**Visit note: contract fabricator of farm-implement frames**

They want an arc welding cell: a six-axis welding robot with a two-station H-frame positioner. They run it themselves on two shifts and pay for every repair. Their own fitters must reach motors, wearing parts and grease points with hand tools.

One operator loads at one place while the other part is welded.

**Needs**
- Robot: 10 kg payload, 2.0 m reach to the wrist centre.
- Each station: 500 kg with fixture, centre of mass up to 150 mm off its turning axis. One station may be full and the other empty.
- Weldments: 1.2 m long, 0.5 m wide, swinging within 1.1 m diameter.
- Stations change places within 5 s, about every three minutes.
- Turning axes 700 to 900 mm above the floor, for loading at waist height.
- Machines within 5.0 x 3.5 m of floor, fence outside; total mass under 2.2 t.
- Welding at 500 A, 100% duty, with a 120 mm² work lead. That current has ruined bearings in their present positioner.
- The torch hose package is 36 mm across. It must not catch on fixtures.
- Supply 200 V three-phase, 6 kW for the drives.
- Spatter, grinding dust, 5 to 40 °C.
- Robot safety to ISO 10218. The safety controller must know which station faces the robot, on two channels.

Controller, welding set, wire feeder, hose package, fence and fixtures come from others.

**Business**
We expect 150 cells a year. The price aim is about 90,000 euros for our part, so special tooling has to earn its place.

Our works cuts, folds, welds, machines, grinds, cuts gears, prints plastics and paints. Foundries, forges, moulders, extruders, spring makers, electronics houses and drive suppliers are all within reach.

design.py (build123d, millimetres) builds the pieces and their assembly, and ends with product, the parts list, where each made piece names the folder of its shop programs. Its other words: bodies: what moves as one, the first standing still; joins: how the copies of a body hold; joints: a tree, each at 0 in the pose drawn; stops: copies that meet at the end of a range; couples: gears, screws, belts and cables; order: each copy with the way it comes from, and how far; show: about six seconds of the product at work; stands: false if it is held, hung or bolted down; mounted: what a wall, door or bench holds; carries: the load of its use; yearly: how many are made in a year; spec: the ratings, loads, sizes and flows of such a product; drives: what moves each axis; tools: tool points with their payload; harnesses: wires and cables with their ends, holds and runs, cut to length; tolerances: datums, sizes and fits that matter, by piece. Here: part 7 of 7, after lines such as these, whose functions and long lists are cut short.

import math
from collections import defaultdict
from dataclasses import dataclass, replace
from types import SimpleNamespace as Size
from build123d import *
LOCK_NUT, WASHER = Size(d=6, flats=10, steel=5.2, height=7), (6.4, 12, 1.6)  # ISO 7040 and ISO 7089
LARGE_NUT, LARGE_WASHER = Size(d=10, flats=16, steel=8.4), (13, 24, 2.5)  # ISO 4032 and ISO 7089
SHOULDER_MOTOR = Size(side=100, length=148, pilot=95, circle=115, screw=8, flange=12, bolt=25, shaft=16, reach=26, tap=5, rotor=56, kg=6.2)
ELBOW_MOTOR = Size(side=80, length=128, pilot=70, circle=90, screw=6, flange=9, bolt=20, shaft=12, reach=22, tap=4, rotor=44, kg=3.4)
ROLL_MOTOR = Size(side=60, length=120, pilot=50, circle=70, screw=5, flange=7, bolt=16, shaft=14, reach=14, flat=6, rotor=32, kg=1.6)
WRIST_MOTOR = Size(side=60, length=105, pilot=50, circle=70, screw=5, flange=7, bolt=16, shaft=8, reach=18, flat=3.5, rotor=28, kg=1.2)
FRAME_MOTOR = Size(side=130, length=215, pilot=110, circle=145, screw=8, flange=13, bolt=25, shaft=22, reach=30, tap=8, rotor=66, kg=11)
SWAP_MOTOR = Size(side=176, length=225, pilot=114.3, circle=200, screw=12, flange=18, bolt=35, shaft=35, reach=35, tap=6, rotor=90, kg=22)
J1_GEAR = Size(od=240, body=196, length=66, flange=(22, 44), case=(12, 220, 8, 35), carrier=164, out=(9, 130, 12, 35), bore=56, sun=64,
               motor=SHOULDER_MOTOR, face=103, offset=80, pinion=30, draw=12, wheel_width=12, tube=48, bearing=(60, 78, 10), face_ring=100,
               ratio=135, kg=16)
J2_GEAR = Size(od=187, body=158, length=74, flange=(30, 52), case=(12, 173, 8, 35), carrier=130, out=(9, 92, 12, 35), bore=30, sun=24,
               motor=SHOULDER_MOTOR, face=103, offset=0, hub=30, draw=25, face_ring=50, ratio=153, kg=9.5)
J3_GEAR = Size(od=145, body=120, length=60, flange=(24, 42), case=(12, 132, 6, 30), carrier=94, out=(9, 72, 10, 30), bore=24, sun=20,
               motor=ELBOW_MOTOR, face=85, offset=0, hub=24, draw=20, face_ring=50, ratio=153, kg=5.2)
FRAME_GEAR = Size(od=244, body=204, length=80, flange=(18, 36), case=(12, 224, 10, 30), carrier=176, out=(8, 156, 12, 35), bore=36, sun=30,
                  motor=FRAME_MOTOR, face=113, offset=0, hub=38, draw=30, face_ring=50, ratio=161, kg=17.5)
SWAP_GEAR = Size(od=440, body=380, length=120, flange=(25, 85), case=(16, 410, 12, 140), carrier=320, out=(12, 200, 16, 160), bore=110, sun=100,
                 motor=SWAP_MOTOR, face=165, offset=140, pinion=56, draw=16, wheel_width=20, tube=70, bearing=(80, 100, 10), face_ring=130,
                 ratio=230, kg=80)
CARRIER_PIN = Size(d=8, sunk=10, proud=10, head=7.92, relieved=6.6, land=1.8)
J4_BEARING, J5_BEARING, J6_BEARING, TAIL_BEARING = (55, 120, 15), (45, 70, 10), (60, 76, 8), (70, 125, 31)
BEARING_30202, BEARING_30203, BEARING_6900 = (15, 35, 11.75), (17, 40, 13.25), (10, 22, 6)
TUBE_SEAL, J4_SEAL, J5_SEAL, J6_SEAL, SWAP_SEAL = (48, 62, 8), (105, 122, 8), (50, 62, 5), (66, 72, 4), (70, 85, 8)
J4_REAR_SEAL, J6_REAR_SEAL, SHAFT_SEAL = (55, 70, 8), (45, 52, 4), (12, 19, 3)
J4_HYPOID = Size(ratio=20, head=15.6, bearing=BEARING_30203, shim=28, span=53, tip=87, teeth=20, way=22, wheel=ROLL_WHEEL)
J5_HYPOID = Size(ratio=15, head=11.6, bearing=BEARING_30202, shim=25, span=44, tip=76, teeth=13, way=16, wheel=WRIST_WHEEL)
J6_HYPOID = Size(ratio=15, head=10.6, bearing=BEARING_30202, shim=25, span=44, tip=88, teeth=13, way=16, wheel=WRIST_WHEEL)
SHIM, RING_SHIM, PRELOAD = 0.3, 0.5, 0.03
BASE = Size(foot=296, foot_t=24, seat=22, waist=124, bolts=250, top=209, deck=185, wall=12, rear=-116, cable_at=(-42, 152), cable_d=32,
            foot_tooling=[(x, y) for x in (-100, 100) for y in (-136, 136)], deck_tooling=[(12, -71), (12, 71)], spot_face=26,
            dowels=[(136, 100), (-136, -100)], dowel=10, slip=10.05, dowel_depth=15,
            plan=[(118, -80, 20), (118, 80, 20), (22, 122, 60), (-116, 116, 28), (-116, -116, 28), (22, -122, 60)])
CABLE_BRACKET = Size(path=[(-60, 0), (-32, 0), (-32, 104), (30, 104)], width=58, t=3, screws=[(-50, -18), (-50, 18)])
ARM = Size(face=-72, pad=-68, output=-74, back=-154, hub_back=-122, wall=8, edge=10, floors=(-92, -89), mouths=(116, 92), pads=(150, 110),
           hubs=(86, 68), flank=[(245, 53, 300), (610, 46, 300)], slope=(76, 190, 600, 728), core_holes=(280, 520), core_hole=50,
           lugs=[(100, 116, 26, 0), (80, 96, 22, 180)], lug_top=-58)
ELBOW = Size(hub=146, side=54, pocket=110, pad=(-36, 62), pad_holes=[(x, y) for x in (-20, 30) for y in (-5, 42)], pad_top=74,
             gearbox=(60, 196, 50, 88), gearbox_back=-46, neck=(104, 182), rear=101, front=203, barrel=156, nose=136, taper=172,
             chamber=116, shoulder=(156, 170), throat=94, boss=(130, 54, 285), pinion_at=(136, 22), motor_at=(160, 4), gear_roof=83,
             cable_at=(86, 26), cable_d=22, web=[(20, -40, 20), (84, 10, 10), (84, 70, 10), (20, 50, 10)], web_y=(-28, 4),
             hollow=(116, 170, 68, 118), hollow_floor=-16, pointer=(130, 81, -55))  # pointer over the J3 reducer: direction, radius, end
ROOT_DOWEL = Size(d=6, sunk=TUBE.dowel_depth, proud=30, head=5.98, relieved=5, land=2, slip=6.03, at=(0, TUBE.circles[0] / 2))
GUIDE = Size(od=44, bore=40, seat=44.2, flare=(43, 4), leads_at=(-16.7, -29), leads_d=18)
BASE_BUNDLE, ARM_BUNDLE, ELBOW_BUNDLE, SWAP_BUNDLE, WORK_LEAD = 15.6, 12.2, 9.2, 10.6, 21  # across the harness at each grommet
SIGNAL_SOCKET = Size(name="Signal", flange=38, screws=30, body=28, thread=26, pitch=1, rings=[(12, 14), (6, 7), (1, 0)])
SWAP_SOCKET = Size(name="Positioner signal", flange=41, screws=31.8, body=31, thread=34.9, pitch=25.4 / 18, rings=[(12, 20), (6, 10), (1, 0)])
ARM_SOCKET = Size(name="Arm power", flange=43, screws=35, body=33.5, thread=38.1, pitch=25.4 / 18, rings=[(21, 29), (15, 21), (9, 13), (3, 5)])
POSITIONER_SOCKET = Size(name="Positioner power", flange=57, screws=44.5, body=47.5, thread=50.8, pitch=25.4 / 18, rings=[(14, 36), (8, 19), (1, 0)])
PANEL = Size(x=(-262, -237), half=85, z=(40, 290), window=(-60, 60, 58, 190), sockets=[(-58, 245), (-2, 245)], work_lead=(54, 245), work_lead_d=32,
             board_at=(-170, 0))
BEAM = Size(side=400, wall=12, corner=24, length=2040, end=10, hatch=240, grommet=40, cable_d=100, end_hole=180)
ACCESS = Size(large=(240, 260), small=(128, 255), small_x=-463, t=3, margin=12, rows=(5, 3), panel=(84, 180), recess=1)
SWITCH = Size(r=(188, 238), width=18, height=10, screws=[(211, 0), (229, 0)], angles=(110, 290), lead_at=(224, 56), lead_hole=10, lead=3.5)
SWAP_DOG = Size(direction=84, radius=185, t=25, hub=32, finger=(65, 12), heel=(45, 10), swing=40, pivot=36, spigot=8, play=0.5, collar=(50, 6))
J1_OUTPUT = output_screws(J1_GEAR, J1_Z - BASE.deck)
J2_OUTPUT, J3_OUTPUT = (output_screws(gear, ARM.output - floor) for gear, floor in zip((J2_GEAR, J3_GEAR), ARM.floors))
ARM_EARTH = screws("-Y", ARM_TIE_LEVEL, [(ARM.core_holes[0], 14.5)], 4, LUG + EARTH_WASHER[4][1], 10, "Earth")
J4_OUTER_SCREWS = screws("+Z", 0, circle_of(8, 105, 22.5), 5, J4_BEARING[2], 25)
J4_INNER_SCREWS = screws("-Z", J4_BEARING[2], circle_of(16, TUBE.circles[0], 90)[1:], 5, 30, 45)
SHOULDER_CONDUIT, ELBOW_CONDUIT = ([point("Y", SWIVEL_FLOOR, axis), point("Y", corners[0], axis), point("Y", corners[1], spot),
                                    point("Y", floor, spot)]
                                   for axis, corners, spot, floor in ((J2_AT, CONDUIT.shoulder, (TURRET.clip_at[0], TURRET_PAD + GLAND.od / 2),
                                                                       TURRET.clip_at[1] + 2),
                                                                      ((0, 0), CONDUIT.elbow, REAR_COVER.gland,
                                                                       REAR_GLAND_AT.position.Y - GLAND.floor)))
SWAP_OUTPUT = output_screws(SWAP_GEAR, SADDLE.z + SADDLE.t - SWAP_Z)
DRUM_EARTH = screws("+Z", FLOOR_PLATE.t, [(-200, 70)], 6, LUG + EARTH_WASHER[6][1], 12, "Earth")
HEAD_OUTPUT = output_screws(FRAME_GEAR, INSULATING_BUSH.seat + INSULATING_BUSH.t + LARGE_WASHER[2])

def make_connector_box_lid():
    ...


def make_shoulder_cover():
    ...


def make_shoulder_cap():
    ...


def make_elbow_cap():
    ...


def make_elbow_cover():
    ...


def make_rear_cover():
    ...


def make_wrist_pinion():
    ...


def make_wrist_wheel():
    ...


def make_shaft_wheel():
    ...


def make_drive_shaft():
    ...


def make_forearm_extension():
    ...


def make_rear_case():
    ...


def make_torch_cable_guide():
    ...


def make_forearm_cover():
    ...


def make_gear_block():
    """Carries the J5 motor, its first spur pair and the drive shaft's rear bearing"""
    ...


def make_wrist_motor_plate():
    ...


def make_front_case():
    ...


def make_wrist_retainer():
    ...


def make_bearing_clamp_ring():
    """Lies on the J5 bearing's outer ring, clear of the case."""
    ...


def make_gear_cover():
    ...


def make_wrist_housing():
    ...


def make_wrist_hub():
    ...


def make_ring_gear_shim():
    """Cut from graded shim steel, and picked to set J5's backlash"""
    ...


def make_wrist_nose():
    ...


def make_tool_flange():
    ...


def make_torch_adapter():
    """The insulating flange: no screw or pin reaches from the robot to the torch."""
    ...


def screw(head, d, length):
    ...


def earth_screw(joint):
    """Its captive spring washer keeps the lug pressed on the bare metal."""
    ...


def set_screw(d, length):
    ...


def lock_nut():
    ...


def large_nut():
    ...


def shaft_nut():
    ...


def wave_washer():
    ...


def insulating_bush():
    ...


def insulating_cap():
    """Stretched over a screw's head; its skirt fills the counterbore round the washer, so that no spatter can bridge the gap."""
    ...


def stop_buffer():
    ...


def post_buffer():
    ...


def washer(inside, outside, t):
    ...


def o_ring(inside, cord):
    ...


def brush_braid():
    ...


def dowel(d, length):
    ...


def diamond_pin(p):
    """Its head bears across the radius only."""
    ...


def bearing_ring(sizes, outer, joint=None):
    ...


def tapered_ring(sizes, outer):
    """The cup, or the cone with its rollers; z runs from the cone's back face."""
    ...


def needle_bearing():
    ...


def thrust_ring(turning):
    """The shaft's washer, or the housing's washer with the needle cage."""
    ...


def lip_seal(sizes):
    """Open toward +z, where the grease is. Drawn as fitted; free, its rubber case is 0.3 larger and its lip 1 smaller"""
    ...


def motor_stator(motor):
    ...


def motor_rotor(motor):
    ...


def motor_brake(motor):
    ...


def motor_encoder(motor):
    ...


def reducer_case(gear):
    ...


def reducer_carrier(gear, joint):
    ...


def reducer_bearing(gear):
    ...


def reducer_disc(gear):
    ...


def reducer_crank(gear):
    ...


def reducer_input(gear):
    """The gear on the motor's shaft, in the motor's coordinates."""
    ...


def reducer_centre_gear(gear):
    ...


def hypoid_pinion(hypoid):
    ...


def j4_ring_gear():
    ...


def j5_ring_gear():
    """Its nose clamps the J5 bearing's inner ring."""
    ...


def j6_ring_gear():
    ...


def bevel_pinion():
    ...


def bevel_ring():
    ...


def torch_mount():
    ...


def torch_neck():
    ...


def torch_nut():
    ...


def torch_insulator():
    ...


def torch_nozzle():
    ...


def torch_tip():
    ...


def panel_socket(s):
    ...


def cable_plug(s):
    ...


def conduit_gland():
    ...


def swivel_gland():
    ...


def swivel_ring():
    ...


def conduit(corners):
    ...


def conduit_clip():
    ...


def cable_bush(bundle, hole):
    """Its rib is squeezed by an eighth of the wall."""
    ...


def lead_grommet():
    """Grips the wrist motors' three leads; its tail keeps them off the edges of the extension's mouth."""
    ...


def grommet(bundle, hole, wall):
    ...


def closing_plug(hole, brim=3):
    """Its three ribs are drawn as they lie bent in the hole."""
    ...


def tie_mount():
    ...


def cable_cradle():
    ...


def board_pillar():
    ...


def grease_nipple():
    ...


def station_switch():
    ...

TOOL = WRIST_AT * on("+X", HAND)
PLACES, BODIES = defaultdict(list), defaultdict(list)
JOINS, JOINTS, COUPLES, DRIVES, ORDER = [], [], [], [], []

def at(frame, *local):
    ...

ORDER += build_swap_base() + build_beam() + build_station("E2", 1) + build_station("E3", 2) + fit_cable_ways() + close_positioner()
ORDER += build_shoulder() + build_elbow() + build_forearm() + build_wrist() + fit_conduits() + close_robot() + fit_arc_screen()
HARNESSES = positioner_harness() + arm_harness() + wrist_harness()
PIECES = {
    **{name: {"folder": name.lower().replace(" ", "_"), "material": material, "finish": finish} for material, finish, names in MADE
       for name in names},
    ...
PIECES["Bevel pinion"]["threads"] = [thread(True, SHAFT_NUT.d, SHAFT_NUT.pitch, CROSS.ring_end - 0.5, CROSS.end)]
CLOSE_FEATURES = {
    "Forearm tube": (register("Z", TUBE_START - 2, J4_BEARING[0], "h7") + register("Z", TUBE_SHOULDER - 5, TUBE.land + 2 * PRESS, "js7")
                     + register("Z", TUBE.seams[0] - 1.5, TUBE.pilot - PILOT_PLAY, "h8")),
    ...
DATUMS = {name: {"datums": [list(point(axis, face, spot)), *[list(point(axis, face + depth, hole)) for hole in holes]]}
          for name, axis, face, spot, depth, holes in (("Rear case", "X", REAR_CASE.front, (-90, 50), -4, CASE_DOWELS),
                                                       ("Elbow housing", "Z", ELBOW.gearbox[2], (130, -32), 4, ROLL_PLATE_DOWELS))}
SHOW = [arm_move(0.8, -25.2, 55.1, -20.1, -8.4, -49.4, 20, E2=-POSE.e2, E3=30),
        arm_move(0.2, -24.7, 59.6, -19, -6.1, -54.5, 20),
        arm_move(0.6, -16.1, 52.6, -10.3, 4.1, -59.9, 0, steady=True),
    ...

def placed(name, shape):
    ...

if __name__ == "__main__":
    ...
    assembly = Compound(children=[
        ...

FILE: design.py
        *placed("Gear block", make_gear_block()),  # Gear block
        *placed("Wrist pinion", make_wrist_pinion()),  # Wrist pinion
        *placed("Drive shaft", make_drive_shaft()),  # Drive shaft
        *placed("Shaft wheel", make_shaft_wheel()),  # Shaft wheel
        *placed("Wrist motor plate", make_wrist_motor_plate()),  # Wrist motor plate
        *placed("Forearm extension", make_forearm_extension()),  # Forearm extension
        *placed("Rear case", make_rear_case()),  # Rear case
        *placed("Wrist hub", make_wrist_hub()),  # Wrist hub
        *placed("Wrist nose", make_wrist_nose()),  # Wrist nose
        *placed("Tool flange", make_tool_flange()),  # Tool flange
        *placed("Wrist housing", make_wrist_housing()),  # Wrist housing
        *placed("Front case", make_front_case()),  # Front case
        *placed("Bearing clamp ring", make_bearing_clamp_ring()),  # Bearing clamp ring
        *placed("Ring gear shim", make_ring_gear_shim()),  # Ring gear shim
        *placed("Torch cable guide", make_torch_cable_guide()),  # Torch cable guide
        *placed("Wrist retainer", make_wrist_retainer()),  # Wrist retainer
        *placed("Wrist wheel", make_wrist_wheel()),  # Wrist wheel
        *placed("Gear cover", make_gear_cover()),  # Gear cover
        *placed("Torch adapter", make_torch_adapter()),  # Torch adapter
        *placed("Shoulder cap", make_shoulder_cap()),  # Shoulder cap
        *placed("Elbow cap", make_elbow_cap()),  # Elbow cap
        *placed("Rear cover", make_rear_cover()),  # Rear cover
        *placed("Connector box lid", make_connector_box_lid()),  # Connector box lid
        *placed("Shoulder cover", make_shoulder_cover()),  # Shoulder cover
        *placed("Elbow cover", make_elbow_cover()),  # Elbow cover
        *placed("Forearm cover", make_forearm_cover()),  # Forearm cover
        *placed("Board pillar", board_pillar()),  # Board pillar
        *placed("Tie mount", tie_mount()),  # Tie mount
        *placed("Signal socket", panel_socket(SIGNAL_SOCKET)),  # Signal socket
        *placed("Signal plug", cable_plug(SIGNAL_SOCKET)),  # Signal plug
        *placed("Arm power socket", panel_socket(ARM_SOCKET)),  # Arm power socket
        *placed("Arm power plug", cable_plug(ARM_SOCKET)),  # Arm power plug
        *placed("Positioner power socket", panel_socket(POSITIONER_SOCKET)),  # Positioner power socket
        *placed("Positioner power plug", cable_plug(POSITIONER_SOCKET)),  # Positioner power plug
        *placed("Positioner signal socket", panel_socket(SWAP_SOCKET)),  # Positioner signal socket
        *placed("Positioner signal plug", cable_plug(SWAP_SOCKET)),  # Positioner signal plug
        *placed("Work lead grommet", cable_bush(WORK_LEAD, PANEL.work_lead_d)),  # Work lead grommet
        *placed("Swap reducer case", reducer_case(SWAP_GEAR)),  # Swap reducer case
        *placed("Swap reducer carrier", reducer_carrier(SWAP_GEAR, SWAP_OUTPUT)),  # Swap reducer carrier
        *placed("Swap reducer main bearing", reducer_bearing(SWAP_GEAR)),  # Swap reducer main bearing
        *placed("Swap reducer disc", reducer_disc(SWAP_GEAR)),  # Swap reducer disc
        *placed("Swap reducer crank", reducer_crank(SWAP_GEAR)),  # Swap reducer crank
        *placed("Swap reducer input gear", reducer_input(SWAP_GEAR)),  # Swap reducer input gear
        *placed("Swap motor rotor", motor_rotor(SWAP_MOTOR)),  # Swap motor rotor
        *placed("Swap reducer centre gear", reducer_centre_gear(SWAP_GEAR)),  # Swap reducer centre gear
        *placed("Swap tube seal", lip_seal(SWAP_SEAL)),  # Swap tube seal
        *placed("Swap centre bearing inner ring", bearing_ring(SWAP_GEAR.bearing, False)),  # Swap centre bearing inner ring
        *placed("Swap centre bearing outer ring", bearing_ring(SWAP_GEAR.bearing, True)),  # Swap centre bearing outer ring
        *placed("Grease plug", set_screw(6, 6)),  # Grease plug
        *placed("Outlet plug", set_screw(10, 10)),  # Outlet plug
        *placed("Swap motor stator", motor_stator(SWAP_MOTOR)),  # Swap motor stator
        *placed("Swap motor brake", motor_brake(SWAP_MOTOR)),  # Swap motor brake
        *placed("Swap motor encoder", motor_encoder(SWAP_MOTOR)),  # Swap motor encoder
        *placed("Station switch", station_switch()),  # Station switch
        *placed("Switch grommet", cable_bush(SWITCH.lead, SWITCH.lead_hole)),  # Switch grommet
        *placed("Post buffer", post_buffer()),  # Post buffer
        *placed("Diamond pin", diamond_pin(CARRIER_PIN)),  # Diamond pin
        *placed("Stop buffer", stop_buffer()),  # Stop buffer
        *placed("Terminal nut", large_nut()),  # Terminal nut
        *placed("Insulating bush", insulating_bush()),  # Insulating bush
        *placed("Insulating cap", insulating_cap()),  # Insulating cap
        *placed("Large washer", washer(*LARGE_WASHER)),  # Large washer
        *placed("Brush braid", brush_braid()),  # Brush braid
        *placed("Frame reducer case", reducer_case(FRAME_GEAR)),  # Frame reducer case
        *placed("Frame reducer carrier", reducer_carrier(FRAME_GEAR, HEAD_OUTPUT)),  # Frame reducer carrier
        *placed("Frame reducer main bearing", reducer_bearing(FRAME_GEAR)),  # Frame reducer main bearing
        *placed("Frame reducer disc", reducer_disc(FRAME_GEAR)),  # Frame reducer disc
        *placed("Frame reducer crank", reducer_crank(FRAME_GEAR)),  # Frame reducer crank
        *placed("Frame reducer input gear", reducer_input(FRAME_GEAR)),  # Frame reducer input gear
        *placed("Frame motor rotor", motor_rotor(FRAME_MOTOR)),  # Frame motor rotor
        *placed("Frame motor stator", motor_stator(FRAME_MOTOR)),  # Frame motor stator
        *placed("Frame motor brake", motor_brake(FRAME_MOTOR)),  # Frame motor brake
        *placed("Frame motor encoder", motor_encoder(FRAME_MOTOR)),  # Frame motor encoder
        *placed("Tail bearing inner ring", bearing_ring(TAIL_BEARING, False)),  # Tail bearing inner ring
        *placed("Tail bearing outer ring", bearing_ring(TAIL_BEARING, True)),  # Tail bearing outer ring
        *placed("Bridge grommet", grommet(SWAP_BUNDLE, BEAM.grommet, ACCESS.t)),  # Bridge grommet
        *placed("Tube seal", lip_seal(TUBE_SEAL)),  # Tube seal
        *placed("J1 centre bearing inner ring", bearing_ring(J1_GEAR.bearing, False)),  # J1 centre bearing inner ring
        *placed("J1 centre bearing outer ring", bearing_ring(J1_GEAR.bearing, True)),  # J1 centre bearing outer ring
        *placed("J1 reducer case", reducer_case(J1_GEAR)),  # J1 reducer case
        *placed("J1 reducer carrier", reducer_carrier(J1_GEAR, J1_OUTPUT)),  # J1 reducer carrier
        *placed("J1 reducer main bearing", reducer_bearing(J1_GEAR)),  # J1 reducer main bearing
        *placed("J1 reducer disc", reducer_disc(J1_GEAR)),  # J1 reducer disc
        *placed("J1 reducer crank", reducer_crank(J1_GEAR)),  # J1 reducer crank
        *placed("J1 reducer input gear", reducer_input(J1_GEAR)),  # J1 reducer input gear
        *placed("Shoulder motor rotor", motor_rotor(SHOULDER_MOTOR)),  # Shoulder motor rotor
        *placed("J1 reducer centre gear", reducer_centre_gear(J1_GEAR)),  # J1 reducer centre gear
        *placed("Lock nut", lock_nut()),  # Lock nut
        *placed("Base grommet", cable_bush(BASE_BUNDLE, BASE.cable_d)),  # Base grommet
        *placed("Grease nipple", grease_nipple()),  # Grease nipple
        *placed("Bracket grommet", grommet(BASE_BUNDLE, BASE.cable_d, CABLE_BRACKET.t)),  # Bracket grommet
        *placed("Conduit clip", conduit_clip()),  # Conduit clip
        *placed("Shoulder motor stator", motor_stator(SHOULDER_MOTOR)),  # Shoulder motor stator
        *placed("Shoulder motor brake", motor_brake(SHOULDER_MOTOR)),  # Shoulder motor brake
        *placed("Shoulder motor encoder", motor_encoder(SHOULDER_MOTOR)),  # Shoulder motor encoder
        *placed("J2 reducer case", reducer_case(J2_GEAR)),  # J2 reducer case
        *placed("J2 reducer carrier", reducer_carrier(J2_GEAR, J2_OUTPUT)),  # J2 reducer carrier
        *placed("J2 reducer main bearing", reducer_bearing(J2_GEAR)),  # J2 reducer main bearing
        *placed("J2 reducer disc", reducer_disc(J2_GEAR)),  # J2 reducer disc
        *placed("J2 reducer crank", reducer_crank(J2_GEAR)),  # J2 reducer crank
        *placed("J2 reducer input gear", reducer_input(J2_GEAR)),  # J2 reducer input gear
        *placed("Cable cradle", cable_cradle()),  # Cable cradle
        *placed("Roll motor stator", motor_stator(ROLL_MOTOR)),  # Roll motor stator
        *placed("Roll motor brake", motor_brake(ROLL_MOTOR)),  # Roll motor brake
        *placed("Roll motor encoder", motor_encoder(ROLL_MOTOR)),  # Roll motor encoder
        *placed("Roll motor rotor", motor_rotor(ROLL_MOTOR)),  # Roll motor rotor
        *placed("J4 hypoid ring", j4_ring_gear()),  # J4 hypoid ring
        *placed("Elbow grommet", cable_bush(ELBOW_BUNDLE, ELBOW.cable_d)),  # Elbow grommet
        *placed("Lead grommet", lead_grommet()),  # Lead grommet
        *placed("J4 bearing outer ring", bearing_ring(J4_BEARING, True, J4_OUTER_SCREWS)),  # J4 bearing outer ring
        *placed("J4 bearing inner ring", bearing_ring(J4_BEARING, False, J4_INNER_SCREWS)),  # J4 bearing inner ring
        *placed("J4 seal", lip_seal(J4_SEAL)),  # J4 seal
        *placed("J4 rear seal", lip_seal(J4_REAR_SEAL)),  # J4 rear seal
        *placed("J4 hypoid pinion", hypoid_pinion(J4_HYPOID)),  # J4 hypoid pinion
        *placed("Bearing 30203 inner ring", tapered_ring(BEARING_30203, False)),  # Bearing 30203 inner ring
        *placed("Bearing 30203 outer ring", tapered_ring(BEARING_30203, True)),  # Bearing 30203 outer ring
        *placed("Washer", washer(*WASHER)),  # Washer
        *placed("J3 reducer case", reducer_case(J3_GEAR)),  # J3 reducer case
        *placed("J3 reducer carrier", reducer_carrier(J3_GEAR, J3_OUTPUT)),  # J3 reducer carrier
        *placed("J3 reducer main bearing", reducer_bearing(J3_GEAR)),  # J3 reducer main bearing
        *placed("J3 reducer disc", reducer_disc(J3_GEAR)),  # J3 reducer disc
        *placed("J3 reducer crank", reducer_crank(J3_GEAR)),  # J3 reducer crank
        *placed("J3 reducer input gear", reducer_input(J3_GEAR)),  # J3 reducer input gear
        *placed("Elbow motor rotor", motor_rotor(ELBOW_MOTOR)),  # Elbow motor rotor
        *placed("Elbow motor stator", motor_stator(ELBOW_MOTOR)),  # Elbow motor stator
        *placed("Elbow motor brake", motor_brake(ELBOW_MOTOR)),  # Elbow motor brake
        *placed("Elbow motor encoder", motor_encoder(ELBOW_MOTOR)),  # Elbow motor encoder
        *placed("Wrist motor stator", motor_stator(WRIST_MOTOR)),  # Wrist motor stator
        *placed("Wrist motor brake", motor_brake(WRIST_MOTOR)),  # Wrist motor brake
        *placed("Wrist motor encoder", motor_encoder(WRIST_MOTOR)),  # Wrist motor encoder
        *placed("Wrist motor rotor", motor_rotor(WRIST_MOTOR)),  # Wrist motor rotor
        *placed("Bearing 6900 inner ring", bearing_ring(BEARING_6900, False)),  # Bearing 6900 inner ring
        *placed("Bearing 6900 outer ring", bearing_ring(BEARING_6900, True)),  # Bearing 6900 outer ring
        *placed("Wave washer", wave_washer()),  # Wave washer
        *placed("Shaft seal", lip_seal(SHAFT_SEAL)),  # Shaft seal
        *placed("Needle bearing", needle_bearing()),  # Needle bearing
        *placed("Thrust bearing cage", thrust_ring(False)),  # Thrust bearing cage
        *placed("Thrust bearing washer", thrust_ring(True)),  # Thrust bearing washer
        *placed("Shaft nut", shaft_nut()),  # Shaft nut
        *placed("Bevel pinion", bevel_pinion()),  # Bevel pinion
        *placed("J6 bearing inner ring", bearing_ring(J6_BEARING, False)),  # J6 bearing inner ring
        *placed("J6 bearing outer ring", bearing_ring(J6_BEARING, True)),  # J6 bearing outer ring
        *placed("J6 seal", lip_seal(J6_SEAL)),  # J6 seal
        *placed("J6 rear seal", lip_seal(J6_REAR_SEAL)),  # J6 rear seal
        *placed("Bevel ring", bevel_ring()),  # Bevel ring
        *placed("J5 seal", lip_seal(J5_SEAL)),  # J5 seal
        *placed("J5 bearing inner ring", bearing_ring(J5_BEARING, False)),  # J5 bearing inner ring
        *placed("J5 bearing outer ring", bearing_ring(J5_BEARING, True)),  # J5 bearing outer ring
        *placed("J5 hypoid ring", j5_ring_gear()),  # J5 hypoid ring
        *placed("J6 hypoid ring", j6_ring_gear()),  # J6 hypoid ring
        *placed("J5 hypoid pinion", hypoid_pinion(J5_HYPOID)),  # J5 hypoid pinion
        *placed("Bearing 30202 inner ring", tapered_ring(BEARING_30202, False)),  # Bearing 30202 inner ring
        *placed("Bearing 30202 outer ring", tapered_ring(BEARING_30202, True)),  # Bearing 30202 outer ring
        *placed("J6 hypoid pinion", hypoid_pinion(J6_HYPOID)),  # J6 hypoid pinion
        *placed("Torch mount", torch_mount()),  # Torch mount
        *placed("Torch nut", torch_nut()),  # Torch nut
        *placed("Torch neck", torch_neck()),  # Torch neck
        *placed("Torch insulator", torch_insulator()),  # Torch insulator
        *placed("Torch nozzle", torch_nozzle()),  # Torch nozzle
        *placed("Torch tip", torch_tip()),  # Torch tip
        *placed("Swivel gland", swivel_gland()),  # Swivel gland
        *placed("Swivel ring", swivel_ring()),  # Swivel ring
        *placed("Conduit gland", conduit_gland()),  # Conduit gland

        *placed("Guide plug", closing_plug(GUIDE.bore, 4)),  # Guide plug
        *placed("Gland insert", cable_bush(ARM_BUNDLE, ELBOW.cable_d)),  # Gland insert
        *placed("Shoulder conduit", conduit(SHOULDER_CONDUIT)),  # Shoulder conduit
        *placed("Elbow conduit", conduit(ELBOW_CONDUIT)),  # Elbow conduit
        *placed("Closing plug", closing_plug(ARM.core_hole)),  # Closing plug
        *placed("O ring 50x2", o_ring(50, 2)),  # O ring 50x2
        *placed("O ring 100x2", o_ring(100, 2)),  # O ring 100x2
        *placed("O ring 116x2", o_ring(116, 2)),  # O ring 116x2
        *placed("O ring 130x2", o_ring(130, 2)),  # O ring 130x2
        *placed("O ring 154x2", o_ring(154, 2)),  # O ring 154x2
        *placed("O ring 192x2", o_ring(192, 2)),  # O ring 192x2
        *placed("O ring 200x2", o_ring(200, 2)),  # O ring 200x2
        *placed("O ring 376x2", o_ring(376, 2)),  # O ring 376x2
        *placed("Shim 17x24", washer(17, 24, SHIM)),  # Shim 17x24
        *placed("Shim 25x35", washer(25, 35, SHIM)),  # Shim 25x35
        *placed("Shim 28x40", washer(28, 40, SHIM)),  # Shim 28x40
        *placed("Shim 45x55", washer(45, 55, SHIM)),  # Shim 45x55
        *placed("Dowel 4x12", dowel(4, 12)),  # Dowel 4x12
        *placed("Dowel 5x12", dowel(5, 12)),  # Dowel 5x12
        *placed("Dowel 5x16", dowel(5, 16)),  # Dowel 5x16
        *placed("Dowel 5x20", dowel(5, 20)),  # Dowel 5x20
        *placed("Dowel 5x28", dowel(5, 28)),  # Dowel 5x28
        *placed("Diamond pin 6x40", diamond_pin(ROOT_DOWEL)),  # Diamond pin 6x40
        *placed("Dowel 10x30", dowel(10, 30)),  # Dowel 10x30
        *placed("Dowel 12x60", dowel(12, 60)),  # Dowel 12x60
        *placed("Set screw M3x4 with thread lock", set_screw(3, 4)),  # Set screw M3x4 with thread lock
        *placed("Button screw M3x6", screw("Button", 3, 6)),  # Button screw M3x6
        *placed("Button screw M3x8 with thread lock", screw("Button", 3, 8)),  # Button screw M3x8 with thread lock
        *placed("Button screw M3x12", screw("Button", 3, 12)),  # Button screw M3x12
        *placed("Button screw M4x10 with nylon patch", screw("Button", 4, 10)),  # Button screw M4x10 with nylon patch
        *placed("Button screw M4x12 with nylon patch", screw("Button", 4, 12)),  # Button screw M4x12 with nylon patch
        *placed("Button screw M4x16", screw("Button", 4, 16)),  # Button screw M4x16
        *placed("Button screw M5x16", screw("Button", 5, 16)),  # Button screw M5x16
        *placed("Button screw M6x12 with thread lock", screw("Button", 6, 12)),  # Button screw M6x12 with thread lock
        *placed("Button screw M6x20", screw("Button", 6, 20)),  # Button screw M6x20
        *placed("Earth screw M4x10 with thread lock", earth_screw(ARM_EARTH)),  # Earth screw M4x10 with thread lock
        *placed("Earth screw M6x12 with thread lock", earth_screw(DRUM_EARTH)),  # Earth screw M6x12 with thread lock
        *placed("Cap screw M3x30", screw("Cap", 3, 30)),  # Cap screw M3x30
        *placed("Cap screw M4x10 with thread lock", screw("Cap", 4, 10)),  # Cap screw M4x10 with thread lock
        *placed("Cap screw M4x14", screw("Cap", 4, 14)),  # Cap screw M4x14
        *placed("Cap screw M4x16", screw("Cap", 4, 16)),  # Cap screw M4x16
        *placed("Cap screw M4x20 with thread lock", screw("Cap", 4, 20)),  # Cap screw M4x20 with thread lock
        *placed("Cap screw M5x12 with thread lock", screw("Cap", 5, 12)),  # Cap screw M5x12 with thread lock
        *placed("Cap screw M5x16", screw("Cap", 5, 16)),  # Cap screw M5x16
        *placed("Cap screw M5x20", screw("Cap", 5, 20)),  # Cap screw M5x20
        *placed("Cap screw M5x25", screw("Cap", 5, 25)),  # Cap screw M5x25
        *placed("Cap screw M5x25 with thread lock", screw("Cap", 5, 25)),  # Cap screw M5x25 with thread lock
        *placed("Cap screw M5x35", screw("Cap", 5, 35)),  # Cap screw M5x35
        *placed("Cap screw M5x45", screw("Cap", 5, 45)),  # Cap screw M5x45
        *placed("Cap screw M6x16 with thread lock", screw("Cap", 6, 16)),  # Cap screw M6x16 with thread lock
        *placed("Cap screw M6x20", screw("Cap", 6, 20)),  # Cap screw M6x20
        *placed("Cap screw M6x25", screw("Cap", 6, 25)),  # Cap screw M6x25
        *placed("Cap screw M6x30", screw("Cap", 6, 30)),  # Cap screw M6x30
        *placed("Cap screw M6x60", screw("Cap", 6, 60)),  # Cap screw M6x60
        *placed("Cap screw M6x65", screw("Cap", 6, 65)),  # Cap screw M6x65
        *placed("Cap screw M8x16", screw("Cap", 8, 16)),  # Cap screw M8x16
        *placed("Cap screw M8x25", screw("Cap", 8, 25)),  # Cap screw M8x25
        *placed("Cap screw M8x30 with thread lock", screw("Cap", 8, 30)),  # Cap screw M8x30 with thread lock
        *placed("Cap screw M8x35", screw("Cap", 8, 35)),  # Cap screw M8x35
        *placed("Cap screw M10x30", screw("Cap", 10, 30)),  # Cap screw M10x30
        *placed("Cap screw M10x35", screw("Cap", 10, 35)),  # Cap screw M10x35
        *placed("Cap screw M10x45", screw("Cap", 10, 45)),  # Cap screw M10x45
        *placed("Cap screw M12x25 with thread lock", screw("Cap", 12, 25)),  # Cap screw M12x25 with thread lock
        *placed("Cap screw M12x35", screw("Cap", 12, 35)),  # Cap screw M12x35
        *placed("Cap screw M12x40", screw("Cap", 12, 40)),  # Cap screw M12x40
        *placed("Cap screw M12x45", screw("Cap", 12, 45)),  # Cap screw M12x45
        *placed("Cap screw M12x140", screw("Cap", 12, 140)),  # Cap screw M12x140
        *placed("Cap screw M16x40", screw("Cap", 16, 40)),  # Cap screw M16x40
        *placed("Cap screw M16x50", screw("Cap", 16, 50)),  # Cap screw M16x50
        *placed("Cap screw M16x60", screw("Cap", 16, 60)),  # Cap screw M16x60
        *placed("Cap screw M16x160", screw("Cap", 16, 160)),  # Cap screw M16x160
    ])

product = {
    "name": "Arc welding robot cell: six-axis industrial robot arm with a two-station H-frame positioner",
    "yearly": 150,
    "pieces": PIECES,
    "bodies": BODIES,
    "joins": JOINS,
    "joints": JOINTS,
    "couples": COUPLES,
    "stops": [{"joint": "E1 dog", "at": side * SWAP_DOG.swing, "between": ["Swap dog-1", "Turntable flange-1"]} for side in (-1, 1)],
    "drives": DRIVES,
    "tools": [{"on": "Tool flange-1", "at": at(TOOL), "payload_kg": 10}],
    "harnesses": HARNESSES,
    "tolerances": {name: {"general": "ISO 2768-mK", "features": features} | DATUMS.get(name, {}) for name, features in CLOSE_FEATURES.items()},
    "order": ORDER,
    "show": SHOW,
    "carries": [{"on": [f"Frame rail-{k}", f"Frame rail-{k + 1}"], "newtons": 4900} for k in (1, 3)],
    "stands": False,
    "mounted": ["Floor plate-1", "Pedestal floor plate-1"],
    "spec": {"grams": 1990000, "volts": 200, "watts": 6000},
}
